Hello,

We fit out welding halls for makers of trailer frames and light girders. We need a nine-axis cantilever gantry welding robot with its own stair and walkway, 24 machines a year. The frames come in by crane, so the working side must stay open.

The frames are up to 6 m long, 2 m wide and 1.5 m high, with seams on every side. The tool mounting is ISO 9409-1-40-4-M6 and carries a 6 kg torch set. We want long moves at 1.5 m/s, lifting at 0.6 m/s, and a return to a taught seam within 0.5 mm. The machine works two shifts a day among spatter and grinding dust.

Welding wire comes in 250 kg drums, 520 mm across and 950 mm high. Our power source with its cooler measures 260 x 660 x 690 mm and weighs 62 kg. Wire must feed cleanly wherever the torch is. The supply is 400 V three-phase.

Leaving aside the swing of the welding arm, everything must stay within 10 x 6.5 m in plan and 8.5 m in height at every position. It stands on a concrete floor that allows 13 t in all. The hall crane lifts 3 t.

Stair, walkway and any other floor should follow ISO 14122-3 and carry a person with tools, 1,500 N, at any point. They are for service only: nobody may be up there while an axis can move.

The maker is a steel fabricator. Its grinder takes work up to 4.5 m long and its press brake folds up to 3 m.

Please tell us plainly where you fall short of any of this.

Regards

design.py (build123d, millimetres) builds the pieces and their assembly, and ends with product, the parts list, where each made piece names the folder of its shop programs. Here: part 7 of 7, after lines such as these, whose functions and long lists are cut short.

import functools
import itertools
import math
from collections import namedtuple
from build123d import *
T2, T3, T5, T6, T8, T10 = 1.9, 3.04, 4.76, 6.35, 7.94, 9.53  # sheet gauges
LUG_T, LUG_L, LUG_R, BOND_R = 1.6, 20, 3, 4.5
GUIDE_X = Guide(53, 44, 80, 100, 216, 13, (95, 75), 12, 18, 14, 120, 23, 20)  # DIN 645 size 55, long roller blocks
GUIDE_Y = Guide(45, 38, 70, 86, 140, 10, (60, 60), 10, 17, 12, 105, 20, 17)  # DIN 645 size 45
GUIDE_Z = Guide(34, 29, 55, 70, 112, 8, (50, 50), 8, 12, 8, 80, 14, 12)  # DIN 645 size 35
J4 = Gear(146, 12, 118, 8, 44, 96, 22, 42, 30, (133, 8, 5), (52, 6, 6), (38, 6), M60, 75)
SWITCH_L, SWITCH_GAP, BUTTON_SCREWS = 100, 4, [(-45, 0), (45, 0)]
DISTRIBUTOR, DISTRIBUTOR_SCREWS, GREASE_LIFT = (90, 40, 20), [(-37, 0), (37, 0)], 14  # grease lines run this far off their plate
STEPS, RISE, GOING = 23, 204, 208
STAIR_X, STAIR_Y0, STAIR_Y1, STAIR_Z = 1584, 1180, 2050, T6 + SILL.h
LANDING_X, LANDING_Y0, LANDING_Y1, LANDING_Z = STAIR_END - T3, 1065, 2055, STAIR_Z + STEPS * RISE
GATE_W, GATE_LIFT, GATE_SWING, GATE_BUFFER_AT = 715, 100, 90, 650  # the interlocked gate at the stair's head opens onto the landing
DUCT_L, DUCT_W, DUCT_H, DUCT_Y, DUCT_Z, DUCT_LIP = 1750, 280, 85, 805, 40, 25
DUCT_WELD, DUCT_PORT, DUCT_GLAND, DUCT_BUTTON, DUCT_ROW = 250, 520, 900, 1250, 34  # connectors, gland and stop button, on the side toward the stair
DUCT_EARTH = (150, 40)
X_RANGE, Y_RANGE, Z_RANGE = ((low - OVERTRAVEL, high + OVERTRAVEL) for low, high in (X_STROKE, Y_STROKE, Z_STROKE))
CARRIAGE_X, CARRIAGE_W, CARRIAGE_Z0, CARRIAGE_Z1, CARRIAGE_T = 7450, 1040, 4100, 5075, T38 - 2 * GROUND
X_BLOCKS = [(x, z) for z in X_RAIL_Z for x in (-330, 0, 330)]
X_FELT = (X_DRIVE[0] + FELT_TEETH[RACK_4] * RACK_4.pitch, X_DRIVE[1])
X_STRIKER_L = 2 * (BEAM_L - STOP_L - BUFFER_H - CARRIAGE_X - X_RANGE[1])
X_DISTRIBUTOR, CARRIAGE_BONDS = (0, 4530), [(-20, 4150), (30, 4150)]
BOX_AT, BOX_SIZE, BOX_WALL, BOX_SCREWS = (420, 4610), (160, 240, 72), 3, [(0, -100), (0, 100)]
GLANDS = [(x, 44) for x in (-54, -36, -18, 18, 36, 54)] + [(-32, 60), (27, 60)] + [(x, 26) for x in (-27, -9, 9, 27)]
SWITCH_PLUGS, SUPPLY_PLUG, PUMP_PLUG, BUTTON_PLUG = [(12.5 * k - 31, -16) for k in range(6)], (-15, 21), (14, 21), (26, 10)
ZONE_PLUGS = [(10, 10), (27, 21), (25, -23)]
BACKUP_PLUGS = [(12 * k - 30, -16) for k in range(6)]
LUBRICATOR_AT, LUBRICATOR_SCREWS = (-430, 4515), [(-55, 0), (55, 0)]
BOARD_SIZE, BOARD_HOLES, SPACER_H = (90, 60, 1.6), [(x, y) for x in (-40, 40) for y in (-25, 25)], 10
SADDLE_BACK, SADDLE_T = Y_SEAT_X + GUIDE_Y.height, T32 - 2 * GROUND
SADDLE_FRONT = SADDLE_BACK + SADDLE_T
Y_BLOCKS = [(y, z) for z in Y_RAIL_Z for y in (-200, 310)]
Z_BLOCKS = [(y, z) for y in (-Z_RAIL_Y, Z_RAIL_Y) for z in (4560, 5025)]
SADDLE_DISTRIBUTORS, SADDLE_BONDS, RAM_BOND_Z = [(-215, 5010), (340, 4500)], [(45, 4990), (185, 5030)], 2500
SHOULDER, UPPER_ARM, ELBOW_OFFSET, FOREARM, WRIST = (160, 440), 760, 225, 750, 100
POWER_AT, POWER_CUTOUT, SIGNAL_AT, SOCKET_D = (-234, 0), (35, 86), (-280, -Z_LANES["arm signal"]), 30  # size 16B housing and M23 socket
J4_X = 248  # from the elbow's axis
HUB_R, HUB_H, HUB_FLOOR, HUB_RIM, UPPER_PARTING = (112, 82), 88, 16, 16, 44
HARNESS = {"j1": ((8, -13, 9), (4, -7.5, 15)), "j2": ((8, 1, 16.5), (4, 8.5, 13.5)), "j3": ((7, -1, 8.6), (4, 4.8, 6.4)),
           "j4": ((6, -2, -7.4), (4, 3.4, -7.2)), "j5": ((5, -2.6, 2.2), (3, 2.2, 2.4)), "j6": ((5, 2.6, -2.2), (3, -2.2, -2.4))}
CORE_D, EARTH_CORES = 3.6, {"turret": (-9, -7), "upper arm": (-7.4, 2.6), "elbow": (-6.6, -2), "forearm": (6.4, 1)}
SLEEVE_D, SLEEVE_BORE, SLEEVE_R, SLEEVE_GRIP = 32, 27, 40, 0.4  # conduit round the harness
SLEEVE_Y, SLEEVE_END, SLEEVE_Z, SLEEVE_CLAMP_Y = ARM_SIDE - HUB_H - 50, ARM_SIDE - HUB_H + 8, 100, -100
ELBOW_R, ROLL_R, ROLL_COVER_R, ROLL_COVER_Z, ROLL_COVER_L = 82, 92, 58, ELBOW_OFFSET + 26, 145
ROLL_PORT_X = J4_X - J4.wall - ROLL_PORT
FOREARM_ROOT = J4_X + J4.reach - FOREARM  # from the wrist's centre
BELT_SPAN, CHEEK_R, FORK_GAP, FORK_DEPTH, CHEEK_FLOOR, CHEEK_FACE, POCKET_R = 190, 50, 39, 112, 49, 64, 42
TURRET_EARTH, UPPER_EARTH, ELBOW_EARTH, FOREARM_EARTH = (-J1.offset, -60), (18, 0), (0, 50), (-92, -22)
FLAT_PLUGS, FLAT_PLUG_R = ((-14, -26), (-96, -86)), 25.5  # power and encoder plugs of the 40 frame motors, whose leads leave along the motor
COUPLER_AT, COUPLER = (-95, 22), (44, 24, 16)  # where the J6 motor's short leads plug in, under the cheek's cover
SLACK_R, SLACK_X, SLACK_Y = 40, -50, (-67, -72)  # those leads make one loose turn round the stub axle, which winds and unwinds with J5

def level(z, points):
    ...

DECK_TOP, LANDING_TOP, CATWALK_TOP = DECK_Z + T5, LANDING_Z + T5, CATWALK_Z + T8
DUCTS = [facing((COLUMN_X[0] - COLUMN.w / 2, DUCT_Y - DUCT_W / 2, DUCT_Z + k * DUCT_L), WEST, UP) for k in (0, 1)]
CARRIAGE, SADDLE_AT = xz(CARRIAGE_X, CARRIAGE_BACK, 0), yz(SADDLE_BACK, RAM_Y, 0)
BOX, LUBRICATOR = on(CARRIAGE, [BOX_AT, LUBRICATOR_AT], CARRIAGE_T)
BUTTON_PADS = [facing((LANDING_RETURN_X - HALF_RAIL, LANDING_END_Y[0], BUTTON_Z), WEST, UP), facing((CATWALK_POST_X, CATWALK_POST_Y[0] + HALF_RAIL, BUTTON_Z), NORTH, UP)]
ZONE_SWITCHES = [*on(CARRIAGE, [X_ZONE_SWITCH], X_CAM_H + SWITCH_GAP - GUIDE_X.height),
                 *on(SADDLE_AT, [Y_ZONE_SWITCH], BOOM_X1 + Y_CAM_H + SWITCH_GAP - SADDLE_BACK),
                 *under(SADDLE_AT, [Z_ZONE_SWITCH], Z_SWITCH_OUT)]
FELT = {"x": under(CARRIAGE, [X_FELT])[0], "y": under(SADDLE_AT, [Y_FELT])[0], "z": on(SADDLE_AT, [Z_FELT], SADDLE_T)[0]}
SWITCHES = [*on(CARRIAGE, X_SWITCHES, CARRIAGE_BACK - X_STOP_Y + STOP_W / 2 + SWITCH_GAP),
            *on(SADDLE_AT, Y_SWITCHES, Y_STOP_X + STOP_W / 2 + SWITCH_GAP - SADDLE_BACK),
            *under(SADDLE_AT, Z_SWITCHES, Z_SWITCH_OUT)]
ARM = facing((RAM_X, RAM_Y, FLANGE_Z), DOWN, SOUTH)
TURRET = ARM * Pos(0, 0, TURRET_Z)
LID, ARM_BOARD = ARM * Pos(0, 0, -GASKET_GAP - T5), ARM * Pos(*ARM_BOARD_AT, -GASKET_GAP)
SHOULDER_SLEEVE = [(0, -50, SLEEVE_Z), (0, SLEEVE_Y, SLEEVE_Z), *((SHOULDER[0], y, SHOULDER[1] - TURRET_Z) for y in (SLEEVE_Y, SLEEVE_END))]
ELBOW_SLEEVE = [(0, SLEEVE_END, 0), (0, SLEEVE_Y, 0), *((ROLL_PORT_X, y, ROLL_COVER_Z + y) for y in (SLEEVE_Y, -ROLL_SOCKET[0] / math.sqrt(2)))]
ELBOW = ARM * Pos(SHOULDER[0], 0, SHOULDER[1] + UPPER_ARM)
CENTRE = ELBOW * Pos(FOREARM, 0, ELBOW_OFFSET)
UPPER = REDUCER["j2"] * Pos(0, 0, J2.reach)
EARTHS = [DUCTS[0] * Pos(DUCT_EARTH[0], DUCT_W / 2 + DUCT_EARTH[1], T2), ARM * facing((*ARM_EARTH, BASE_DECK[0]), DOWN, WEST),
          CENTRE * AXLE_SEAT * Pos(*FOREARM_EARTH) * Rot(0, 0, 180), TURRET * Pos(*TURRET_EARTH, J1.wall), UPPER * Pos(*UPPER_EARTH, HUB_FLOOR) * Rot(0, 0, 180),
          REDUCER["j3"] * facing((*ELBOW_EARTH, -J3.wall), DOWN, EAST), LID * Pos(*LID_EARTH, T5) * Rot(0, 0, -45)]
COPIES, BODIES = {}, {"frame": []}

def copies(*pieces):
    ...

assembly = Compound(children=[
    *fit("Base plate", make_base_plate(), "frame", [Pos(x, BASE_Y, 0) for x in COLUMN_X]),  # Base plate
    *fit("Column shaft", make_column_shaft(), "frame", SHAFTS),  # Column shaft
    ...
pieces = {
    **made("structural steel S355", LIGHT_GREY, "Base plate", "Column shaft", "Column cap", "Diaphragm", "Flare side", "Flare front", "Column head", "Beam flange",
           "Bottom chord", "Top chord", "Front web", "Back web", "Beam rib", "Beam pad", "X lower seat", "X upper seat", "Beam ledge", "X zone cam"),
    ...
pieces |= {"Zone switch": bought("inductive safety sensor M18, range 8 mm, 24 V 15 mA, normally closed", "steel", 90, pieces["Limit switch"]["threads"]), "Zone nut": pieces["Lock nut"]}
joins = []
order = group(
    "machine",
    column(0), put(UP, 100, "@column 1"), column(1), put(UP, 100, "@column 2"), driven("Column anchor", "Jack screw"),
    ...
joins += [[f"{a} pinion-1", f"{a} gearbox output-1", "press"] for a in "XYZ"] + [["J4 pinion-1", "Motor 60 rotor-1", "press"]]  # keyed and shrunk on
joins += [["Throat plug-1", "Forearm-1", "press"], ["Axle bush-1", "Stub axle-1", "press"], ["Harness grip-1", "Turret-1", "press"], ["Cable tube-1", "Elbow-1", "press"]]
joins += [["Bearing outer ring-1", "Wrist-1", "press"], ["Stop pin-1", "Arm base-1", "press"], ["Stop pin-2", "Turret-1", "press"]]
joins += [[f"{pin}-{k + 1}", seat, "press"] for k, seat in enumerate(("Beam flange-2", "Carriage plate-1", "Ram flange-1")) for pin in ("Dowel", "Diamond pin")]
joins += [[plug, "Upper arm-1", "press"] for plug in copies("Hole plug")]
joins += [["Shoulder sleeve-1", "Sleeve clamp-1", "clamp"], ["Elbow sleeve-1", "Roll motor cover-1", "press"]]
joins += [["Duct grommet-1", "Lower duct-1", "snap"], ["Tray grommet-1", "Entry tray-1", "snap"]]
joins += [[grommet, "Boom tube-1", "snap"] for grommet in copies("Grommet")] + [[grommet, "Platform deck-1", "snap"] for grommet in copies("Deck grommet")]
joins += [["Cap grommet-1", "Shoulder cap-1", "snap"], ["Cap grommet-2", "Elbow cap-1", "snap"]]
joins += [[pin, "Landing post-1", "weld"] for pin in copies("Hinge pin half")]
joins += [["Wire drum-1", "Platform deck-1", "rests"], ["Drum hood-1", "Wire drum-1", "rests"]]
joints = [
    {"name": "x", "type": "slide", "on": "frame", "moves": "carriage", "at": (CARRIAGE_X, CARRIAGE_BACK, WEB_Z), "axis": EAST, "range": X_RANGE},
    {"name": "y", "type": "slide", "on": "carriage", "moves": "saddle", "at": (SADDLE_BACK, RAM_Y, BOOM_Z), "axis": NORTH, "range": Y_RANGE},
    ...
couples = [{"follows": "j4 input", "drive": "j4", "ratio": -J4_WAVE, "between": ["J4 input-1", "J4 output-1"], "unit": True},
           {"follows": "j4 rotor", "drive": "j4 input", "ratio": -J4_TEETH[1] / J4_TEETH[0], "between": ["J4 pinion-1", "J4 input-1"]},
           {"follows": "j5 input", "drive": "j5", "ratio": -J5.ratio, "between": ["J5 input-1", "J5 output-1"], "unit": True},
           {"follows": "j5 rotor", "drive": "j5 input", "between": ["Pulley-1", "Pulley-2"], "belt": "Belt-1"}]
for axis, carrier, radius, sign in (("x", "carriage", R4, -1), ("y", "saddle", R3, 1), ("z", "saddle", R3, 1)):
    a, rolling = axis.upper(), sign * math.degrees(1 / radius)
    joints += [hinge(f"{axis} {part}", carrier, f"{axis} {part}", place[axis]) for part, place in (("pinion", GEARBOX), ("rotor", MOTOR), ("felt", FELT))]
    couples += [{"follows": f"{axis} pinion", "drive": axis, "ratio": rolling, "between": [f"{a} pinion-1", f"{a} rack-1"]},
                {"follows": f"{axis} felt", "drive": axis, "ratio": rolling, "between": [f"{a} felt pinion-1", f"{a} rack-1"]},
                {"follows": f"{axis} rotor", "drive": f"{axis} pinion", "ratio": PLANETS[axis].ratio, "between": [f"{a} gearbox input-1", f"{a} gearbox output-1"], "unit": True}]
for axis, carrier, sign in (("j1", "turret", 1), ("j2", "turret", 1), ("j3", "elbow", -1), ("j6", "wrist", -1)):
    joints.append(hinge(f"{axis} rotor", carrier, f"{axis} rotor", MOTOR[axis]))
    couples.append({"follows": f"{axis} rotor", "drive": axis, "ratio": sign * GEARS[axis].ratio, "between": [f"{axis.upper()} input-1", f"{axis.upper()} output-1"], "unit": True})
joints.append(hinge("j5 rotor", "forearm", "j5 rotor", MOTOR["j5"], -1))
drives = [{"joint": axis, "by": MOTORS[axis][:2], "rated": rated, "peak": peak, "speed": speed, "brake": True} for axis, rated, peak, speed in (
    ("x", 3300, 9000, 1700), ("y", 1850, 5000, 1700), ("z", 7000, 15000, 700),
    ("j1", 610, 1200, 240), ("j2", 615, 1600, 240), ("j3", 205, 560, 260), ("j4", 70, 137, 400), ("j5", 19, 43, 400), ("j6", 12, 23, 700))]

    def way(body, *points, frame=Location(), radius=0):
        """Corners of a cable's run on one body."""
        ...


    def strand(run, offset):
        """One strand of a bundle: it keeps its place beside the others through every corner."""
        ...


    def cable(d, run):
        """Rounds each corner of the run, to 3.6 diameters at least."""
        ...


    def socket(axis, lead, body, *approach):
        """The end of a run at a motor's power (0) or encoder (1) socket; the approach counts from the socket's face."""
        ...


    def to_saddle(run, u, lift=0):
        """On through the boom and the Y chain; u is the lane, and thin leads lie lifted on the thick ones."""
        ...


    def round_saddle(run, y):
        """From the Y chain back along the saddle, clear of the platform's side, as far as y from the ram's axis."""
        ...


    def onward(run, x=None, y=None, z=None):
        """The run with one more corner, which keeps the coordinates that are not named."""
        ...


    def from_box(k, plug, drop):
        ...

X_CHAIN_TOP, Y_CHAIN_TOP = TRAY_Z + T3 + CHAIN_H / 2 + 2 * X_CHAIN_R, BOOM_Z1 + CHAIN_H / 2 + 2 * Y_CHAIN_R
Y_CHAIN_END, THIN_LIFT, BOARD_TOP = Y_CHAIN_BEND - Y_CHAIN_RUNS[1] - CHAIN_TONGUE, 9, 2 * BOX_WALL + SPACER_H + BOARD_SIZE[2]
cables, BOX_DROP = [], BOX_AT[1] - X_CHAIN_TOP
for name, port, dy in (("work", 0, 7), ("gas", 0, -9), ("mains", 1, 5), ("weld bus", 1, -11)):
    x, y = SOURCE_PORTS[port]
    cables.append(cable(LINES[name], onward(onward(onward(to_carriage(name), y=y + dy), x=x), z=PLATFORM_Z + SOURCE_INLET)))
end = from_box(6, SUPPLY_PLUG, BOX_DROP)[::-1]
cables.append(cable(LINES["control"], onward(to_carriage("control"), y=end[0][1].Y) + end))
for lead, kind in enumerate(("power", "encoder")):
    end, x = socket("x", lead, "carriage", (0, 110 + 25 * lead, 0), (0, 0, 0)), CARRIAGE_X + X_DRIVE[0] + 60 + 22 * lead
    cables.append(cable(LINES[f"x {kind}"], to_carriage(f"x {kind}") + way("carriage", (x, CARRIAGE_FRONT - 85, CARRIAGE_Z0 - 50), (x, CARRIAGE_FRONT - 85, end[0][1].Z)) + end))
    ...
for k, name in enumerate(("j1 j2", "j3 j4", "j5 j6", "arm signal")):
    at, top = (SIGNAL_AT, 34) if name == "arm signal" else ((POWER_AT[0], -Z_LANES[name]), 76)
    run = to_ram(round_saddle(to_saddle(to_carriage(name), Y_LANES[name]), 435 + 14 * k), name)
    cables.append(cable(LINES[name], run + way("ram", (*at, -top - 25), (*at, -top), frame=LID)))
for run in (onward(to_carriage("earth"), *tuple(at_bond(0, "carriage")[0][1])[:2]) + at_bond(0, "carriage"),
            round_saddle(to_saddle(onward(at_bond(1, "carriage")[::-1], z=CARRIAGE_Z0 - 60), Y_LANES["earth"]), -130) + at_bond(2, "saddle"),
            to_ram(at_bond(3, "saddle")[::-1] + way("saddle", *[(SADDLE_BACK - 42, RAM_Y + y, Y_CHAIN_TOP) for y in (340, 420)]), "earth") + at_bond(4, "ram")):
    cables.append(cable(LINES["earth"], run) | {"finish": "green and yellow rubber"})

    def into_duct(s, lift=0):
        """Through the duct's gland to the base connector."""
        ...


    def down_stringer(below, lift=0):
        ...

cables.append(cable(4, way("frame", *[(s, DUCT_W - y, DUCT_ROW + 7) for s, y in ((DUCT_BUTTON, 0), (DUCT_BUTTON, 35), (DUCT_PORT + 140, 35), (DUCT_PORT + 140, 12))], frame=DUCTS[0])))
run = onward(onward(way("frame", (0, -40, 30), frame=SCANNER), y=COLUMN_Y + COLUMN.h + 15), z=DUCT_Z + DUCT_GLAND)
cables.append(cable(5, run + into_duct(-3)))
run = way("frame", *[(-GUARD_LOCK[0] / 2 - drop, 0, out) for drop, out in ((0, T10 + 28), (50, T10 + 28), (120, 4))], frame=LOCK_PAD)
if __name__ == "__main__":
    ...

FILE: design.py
    run = onward(onward(onward(run, z=LANDING_Z - RISE + 10), x=LANDING_X - 70), y=STAIR_Y0 - 12)
    cables.append(cable(5, run + down_stringer(150, 12) + into_duct(2, 3)))
    run = onward(onward(way("frame", (-35, 0, T10 + 25), frame=BUTTON_PADS[0]), z=LANDING_TOP + 10), y=LANDING_Y0 - 10)
    cables.append(cable(4, onward(run, x=LANDING_X - 30) + down_stringer(60) + into_duct(2, -2)))
    end = onward(way("carriage", (-35, 0, T10 + 25), frame=BUTTON_PADS[1]), z=CARRIAGE_Z0 + 10)[::-1]
    cables.append(cable(4, from_box(8, BUTTON_PLUG, BOX_AT[1] - CARRIAGE_Z0 - 10) + end))
    for k, (switch, plug) in enumerate(zip(SWITCHES + ZONE_SWITCHES, SWITCH_PLUGS + ZONE_PLUGS)):
        gland, drop, u = ((0, 150, None), (1, 150, None), (2, 451, -7.5), (3, 459, 12), (4, 467, -16.5), (5, 475, -12), (9, 165, None), (10, 483, 16.5), (11, 491, 25.5))[k]
        end, run = way("saddle" if u else "carriage", (0, 0, SWITCH_L + 25), (0, 0, SWITCH_L), frame=switch), from_box(gland, plug, drop)
        x, y, z = end[0][1]
        if u:
            run = to_saddle(run, u, THIN_LIFT)
        if k == 0:
            run += way("carriage", (-80, -180, GLANDS[k][1]), (-80, -435, GLANDS[k][1]), frame=BOX)
        if k < 2:
            run = onward(run, x, y, run[-1][1].Z - 10)
        elif k == 2:
            run = onward(onward(run, y=y - 135), x=x)
        elif k in (3, 7):
            run = onward(onward(round_saddle(run, 402 + k), x=x), z=z + 40)
        elif k == 6:
            run = onward(onward(run, x=CARRIAGE_X + CARRIAGE_W / 2 - 10), z=z)
        else:
            run = onward(onward(onward(onward(run, y=Y_CHAIN_END - 5 * k), z=Y_CHAIN_TOP - (55 if k == 8 else 50)), x=x), y=y)
        cables.append(cable(4, run + end))
    cables.append(cable(4, from_box(7, PUMP_PLUG, 425) + way("carriage", (-10, BOX_AT[1] - LUBRICATOR_AT[1] - 425, 70), (-10, -55, 70), frame=LUBRICATOR)))

    # Grease lines, 4 mm polyamide tube from the lubricator over three distributors to every runner block and felt pinion: listed among the cables
    def on_plate(k, *points):
        """Corners on the plate that carries the k-th distributor."""
        body, frame, z = (("carriage", CARRIAGE, -GREASE_LIFT), ("saddle", SADDLE_AT, -GREASE_LIFT), ("saddle", SADDLE_AT, SADDLE_T + GREASE_LIFT))[k]
        return way(body, *level(z, points), frame=frame)

    def outlet(k, along, height):
        """From a port of the k-th distributor, straight up or down to this height."""
        s, z = [X_DISTRIBUTOR, *SADDLE_DISTRIBUTORS][k]
        return on_plate(k, (s + along, z + math.copysign(DISTRIBUTOR[1] / 2, height - z)), (s + along, height))

    def to_block(k, run, guide, centre, end):
        """Along the rail to one end cap of a block on a level rail, and into its side."""
        s, height = centre[0] + end * 0.43 * guide.block_l, run[-1][1].Z
        return run + on_plate(k, (s, height), (s, centre[1] + math.copysign(guide.block_w / 2 - 1, height - centre[1])))

    def to_felt(axis, body, out):
        return way(body, (0, 0, -out), (0, 0, -18), frame=FELT[axis])

    def from_pump(x, drop):
        return way("carriage", (x, -55, 25), (x, -drop, 25), frame=LUBRICATOR)

    grease = [way("carriage", (42, 45, 58), (X_FELT[0] - LUBRICATOR_AT[0], 45, 58), frame=LUBRICATOR) + to_felt("x", "carriage", 95),
              onward(from_pump(-25, 75), x=CARRIAGE_X - CARRIAGE_W / 2 - 10) + on_plate(0, (-CARRIAGE_W / 2 - 10, 4575)) + outlet(0, -24, 4575)[::-1],
              onward(onward(to_saddle(from_pump(-15, 360), -21, THIN_LIFT), y=Y_CHAIN_END - 30), z=5050) + outlet(1, 0, 5050)[::-1],
              onward(onward(round_saddle(to_saddle(from_pump(28, 370), 21, THIN_LIFT), 430), x=SADDLE_FRONT + GREASE_LIFT), z=4560) + outlet(2, 24, 4560)[::-1],
              outlet(1, 24, 5085) + on_plate(1, (-40, 5085)) + to_felt("z", "saddle", SADDLE_T + GREASE_LIFT + 4),
              outlet(2, 12, 4740) + on_plate(2, (240, 4740), (240, 4880)) + to_felt("y", "saddle", SADDLE_T + GREASE_LIFT + 4)]
    for k, side in enumerate((-1, 1, 1)):
        past = side * (X_STRIKER_L / 2 + 45 + 6 * k)
        grease.append(to_block(0, outlet(0, 12 * k - 12, 4460 + 8 * k) + on_plate(0, (past, 4460 + 8 * k), (past, 4330)), GUIDE_X, X_BLOCKS[k], side))
        grease.append(to_block(0, outlet(0, 12 * k - 12, 4610 - 8 * k), GUIDE_X, X_BLOCKS[3 + k], -1 if k == 2 else 1))
    for k, end in enumerate((1, -1)):
        grease.append(to_block(1, outlet(1, 12 + 12 * k, 4872 - 8 * k), GUIDE_Y, Y_BLOCKS[2 + k], end))
        grease.append(to_block(1, outlet(1, -12 - 12 * k, 4900 + 8 * k) + on_plate(1, (-280 - 6 * k, 4900 + 8 * k), (-280 - 6 * k, 4460 + 8 * k)), GUIDE_Y, Y_BLOCKS[k], end))
    for (y, z), along, height in zip(Z_BLOCKS, (-12, -24, -24, -12), (4452, 4700, 4460, 4710)):  # into the lower end caps, beside the rail
        s = y + GUIDE_Z.block_w / 2 - 10
        grease.append(outlet(2, along, height) + on_plate(2, (s, height), (s, z - GUIDE_Z.block_l / 2)))
    cables += [cable(4, run) | {"finish": "#d8d6cc plastic"} for run in grease]

    for k, (x, y) in enumerate(BACKUP_PLUGS):
        pin, rise = (SIGNAL_AT[0] - 12, SIGNAL_AT[1] + 6 - 2.4 * k), 52 - 3 * k
        cables.append(cable(2, way("ram", (x, y, SPACER_H + BOARD_SIZE[2]), (x, y, rise), frame=ARM_BOARD) + way("ram", (*pin, rise + T5), (*pin, 14), frame=LID)))

    # The harness enters and leaves the upper arm on the axes of J2 and J3, so it keeps its length, and crosses that arm's plane in its sleeves, where the arm never swings.
    TO_SHOULDER = way("turret", (0, 0, 45), (0, 0, SLEEVE_Z), *SHOULDER_SLEEVE[1:3], frame=TURRET, radius=SLEEVE_R)
    THROUGH_UPPER_ARM = (TO_SHOULDER + way("upper arm", (0, 0, UPPER_PARTING), (UPPER_ARM, 0, UPPER_PARTING), frame=UPPER, radius=SLEEVE_R)
                         + way("elbow", *ELBOW_SLEEVE[1:3], frame=ELBOW, radius=SLEEVE_R) + way("elbow", (ROLL_PORT_X, -30, ROLL_COVER_Z - 30), frame=ELBOW))
    UNDER_ROLL_MOTOR = way("elbow", (ROLL_PORT_X, 0, ROLL_COVER_Z - 30), frame=ELBOW)
    THROUGH_ROLL = way("elbow", (ROLL_PORT_X + 8, 0, ELBOW_OFFSET - 2), (J4_X - J4.wall - 20, 0, ELBOW_OFFSET), frame=ELBOW) + way("forearm", (FOREARM_ROOT + 110, 0, 0), frame=CENTRE)

    def harness(pin, x, y, bundle=()):
        """From a socket's pin through the base's tunnel, and along the bundle at this place in it."""
        run = way("ram", (*pin, 14), frame=LID) + way("ram", (*pin, 55 - x), (-110, y, 55 - x), (x, y, 55 - x), frame=ARM)
        return run + (strand(bundle, (ARM * Pos(x, y, 0)).position - ARM.position) if bundle else [])

    def over_elbow(x):
        """Out of the roll motor's cover and back along the elbow's neck."""
        return way("elbow", *[(ROLL_PORT_X + x, y, ROLL_COVER_Z - y) for y in (26, 60)], frame=ELBOW)

    for axis, leads in HARNESS.items():
        for lead, (d, x, y) in enumerate(leads):
            pin = (SIGNAL_AT[0] - 0.8 * x, SIGNAL_AT[1] + 0.8 * y - 2) if lead else (POWER_AT[0] - x, 1.5 * y)
            run = harness(pin, x, y, THROUGH_UPPER_ARM + (THROUGH_ROLL if axis >= "j5" else UNDER_ROLL_MOTOR) if axis >= "j3" else ())
            if axis <= "j2":
                run += way("turret", (x, y, 70), (x, y + 62, 100 if axis == "j1" else 160), frame=TURRET) + socket(axis, lead, "turret", (0, 50, 0), (0, 0, 0))
            elif axis == "j3":
                run += over_elbow(6 * lead) + socket(axis, lead, "elbow", (0, 40 + 20 * lead, 0), (0, 0, 0))
            elif axis == "j4":
                run += socket(axis, lead, "elbow", (42, -2 + 2 * lead, 0), (7.5 - 1.5 * lead, -2 + 2 * lead, 0))
            elif axis == "j5":
                run += socket(axis, lead, "forearm", (0, 40, (-22, 22)[lead]), (0, 0, (-22, 22)[lead]), (0, 0, 0))
            else:
                row, z, bore = -CHEEK_FLOOR - COUPLER[2] + 4, COUPLER_AT[1] - 6 + 12 * lead, ((-2, -1.5), (1, 4))[lead]
                west, east = ((COUPLER_AT[0] + side * COUPLER[0] / 2, row, z) for side in (-1, 1))
                run += way("forearm", (-BELT_SPAN - 70, -20, 26), (-BELT_SPAN - 3 + 6 * lead, -24, 25), (-BELT_SPAN - 3 + 6 * lead, row - 8, 23), (west[0] - 25, row, z), west, frame=CENTRE)
                layer = SLACK_Y[lead]
                tail = (way("forearm", east, (east[0] + 15, row, z), (-SLACK_R / 2, layer, SLACK_R), frame=CENTRE)
                        + way("forearm", (SLACK_R, layer, SLACK_R), (SLACK_R, layer, -SLACK_R), frame=CENTRE, radius=SLACK_R - 1)
                        + way("forearm", (SLACK_X, layer, -SLACK_R), (SLACK_X, layer, bore[1]), (bore[0], layer, bore[1]), frame=CENTRE)
                        + way("wrist", (bore[0], 2.7 - FLAT_PLUG_R, bore[1]), frame=CENTRE))
                cables.append(cable(d, tail + socket(axis, lead, "wrist", (0, 0, 0))))
            cables.append(cable(d, run))

    def earth_core(link, bundle):
        x, y = EARTH_CORES[link]
        return harness((POWER_AT[0] - 1.5 * x, 1.5 * y), x, y, bundle)

    to_column = way("frame", (DUCT_PORT - 130, DUCT_W - 12, DUCT_ROW), (DUCT_PORT - 130, DUCT_W / 2 + DUCT_EARTH[1], 14), frame=DUCTS[0])
    to_base = way("ram", *[(POWER_AT[0], -30, z) for z in (14, 46)], frame=LID) + way("ram", (-170, -35, 40), (-110, -25, 80), frame=ARM)
    to_forearm = (earth_core("forearm", THROUGH_UPPER_ARM + THROUGH_ROLL)
                  + way("forearm", (-BELT_SPAN - 70, -20, -27), (-BELT_SPAN, -24, -26), (-BELT_SPAN, -CHEEK_FACE, FOREARM_EARTH[1]), frame=CENTRE))
    to_turret = earth_core("turret", TO_SHOULDER[:1] + way("turret", (0, 0, 80), (-15, -40, 85), frame=TURRET))
    to_upper_arm = earth_core("upper arm", TO_SHOULDER + way("upper arm", (0, 0, HUB_H - 20), frame=UPPER))
    to_elbow = earth_core("elbow", THROUGH_UPPER_ARM + UNDER_ROLL_MOTOR) + over_elbow(-6) + way("elbow", (56, 45, 90), frame=ELBOW)
    to_lid = way("ram", *[(POWER_AT[0], 36, z) for z in (14, 85)], frame=LID)
    for k, (run, lug) in enumerate(zip((to_column, to_base, to_forearm, to_turret, to_upper_arm, to_elbow, to_lid), EARTHS)):
        approach = [(LUG_L + 25, 0, 14)] if k < 3 else [(LUG_L + 14, 0, 35), (LUG_L + 14, 0, LUG_R + 0.2)]
        cables.append(cable(CORE_D if k else 6, run + way(run[-1][0], *approach, (LUG_L, 0, LUG_R + 0.2), frame=lug)) | {"finish": "green and yellow rubber"})

    product = {
        "name": "Nine-axis cantilever gantry welding robot with walkway",
        "yearly": 24,
        "pieces": pieces,
        "bodies": BODIES,
        "joins": joins,
        "joints": joints,
        "couples": couples,
        "drives": drives,
        # The buffers have 30 mm of free stroke, and bear a drive's peak force and an approach at 250 mm/s; the zone switches enforce the braking from full speed.
        "stops": [{"joint": axis, "at": at, "between": [striker, f"Buffer-{k + 1}"]} for k, (axis, at, striker) in enumerate((
            ("x", X_RANGE[0], "X striker-1"), ("x", X_RANGE[1], "X striker-1"), ("y", Y_RANGE[1], "Y striker-1"),
            ("y", Y_RANGE[0], "Y striker-1"), ("z", Z_RANGE[0], "Ram cap-1"), ("z", Z_RANGE[1], "Ram flange-1")))]
        + [{"joint": "gate", "at": -GATE_SWING, "between": ["Lock tongue-1", "Guard lock-1"]}, {"joint": "gate", "at": 0, "between": ["Gate buffer-1", "Landing handrail-1"]}],
        # The user adds torch, wire feeder and hose pack, in the free ways of boom, Y chain, Z chain and ram clamp; they are left out
        "tools": [{"on": "Tool flange-1", "at": tuple((CENTRE * Pos(WRIST, 0, 0)).position), "payload_kg": 6}],
        "cables": cables,
        "order": order,
        "show": [{"move": {"gate": -GATE_SWING}, "seconds": 1},
                 {"move": {"z": 1300, "y": 1200, "x": -800, "j1": 60, "j2": -35, "j3": 15, "j5": 110}, "seconds": 2},
                 {"move": {"z": 300, "j4": 35, "j6": 120}, "seconds": 1.5},
                 {"move": {"x": -4600}, "seconds": 2.5, "steady": True},
                 {"move": {"y": 200, "j1": -70, "j2": -55, "j3": 45, "j4": -35, "j5": 100, "j6": -120}, "seconds": 1.5},
                 {"move": {"x": 0, "y": 0, "z": 0, "j1": 0, "j2": 0, "j3": 0, "j4": 0, "j5": 0, "j6": 0}, "seconds": 3}],
        "carries": [{"on": [floor], "newtons": 1500} for floor in ("Deck plate-1", "Landing plate-1", "Step-12", "Catwalk plate-1")] + [{"on": ["Tool flange-1"], "newtons": 60}],
        "stands": False,
        "mounted": copies("Base plate", "Column anchor", "Stair foot", "Stair anchor"),
        "spec": {"grams": 11_650_000, "volts": 400, "mates": [["Tool flange-1", "PCD 40"]]},
    }
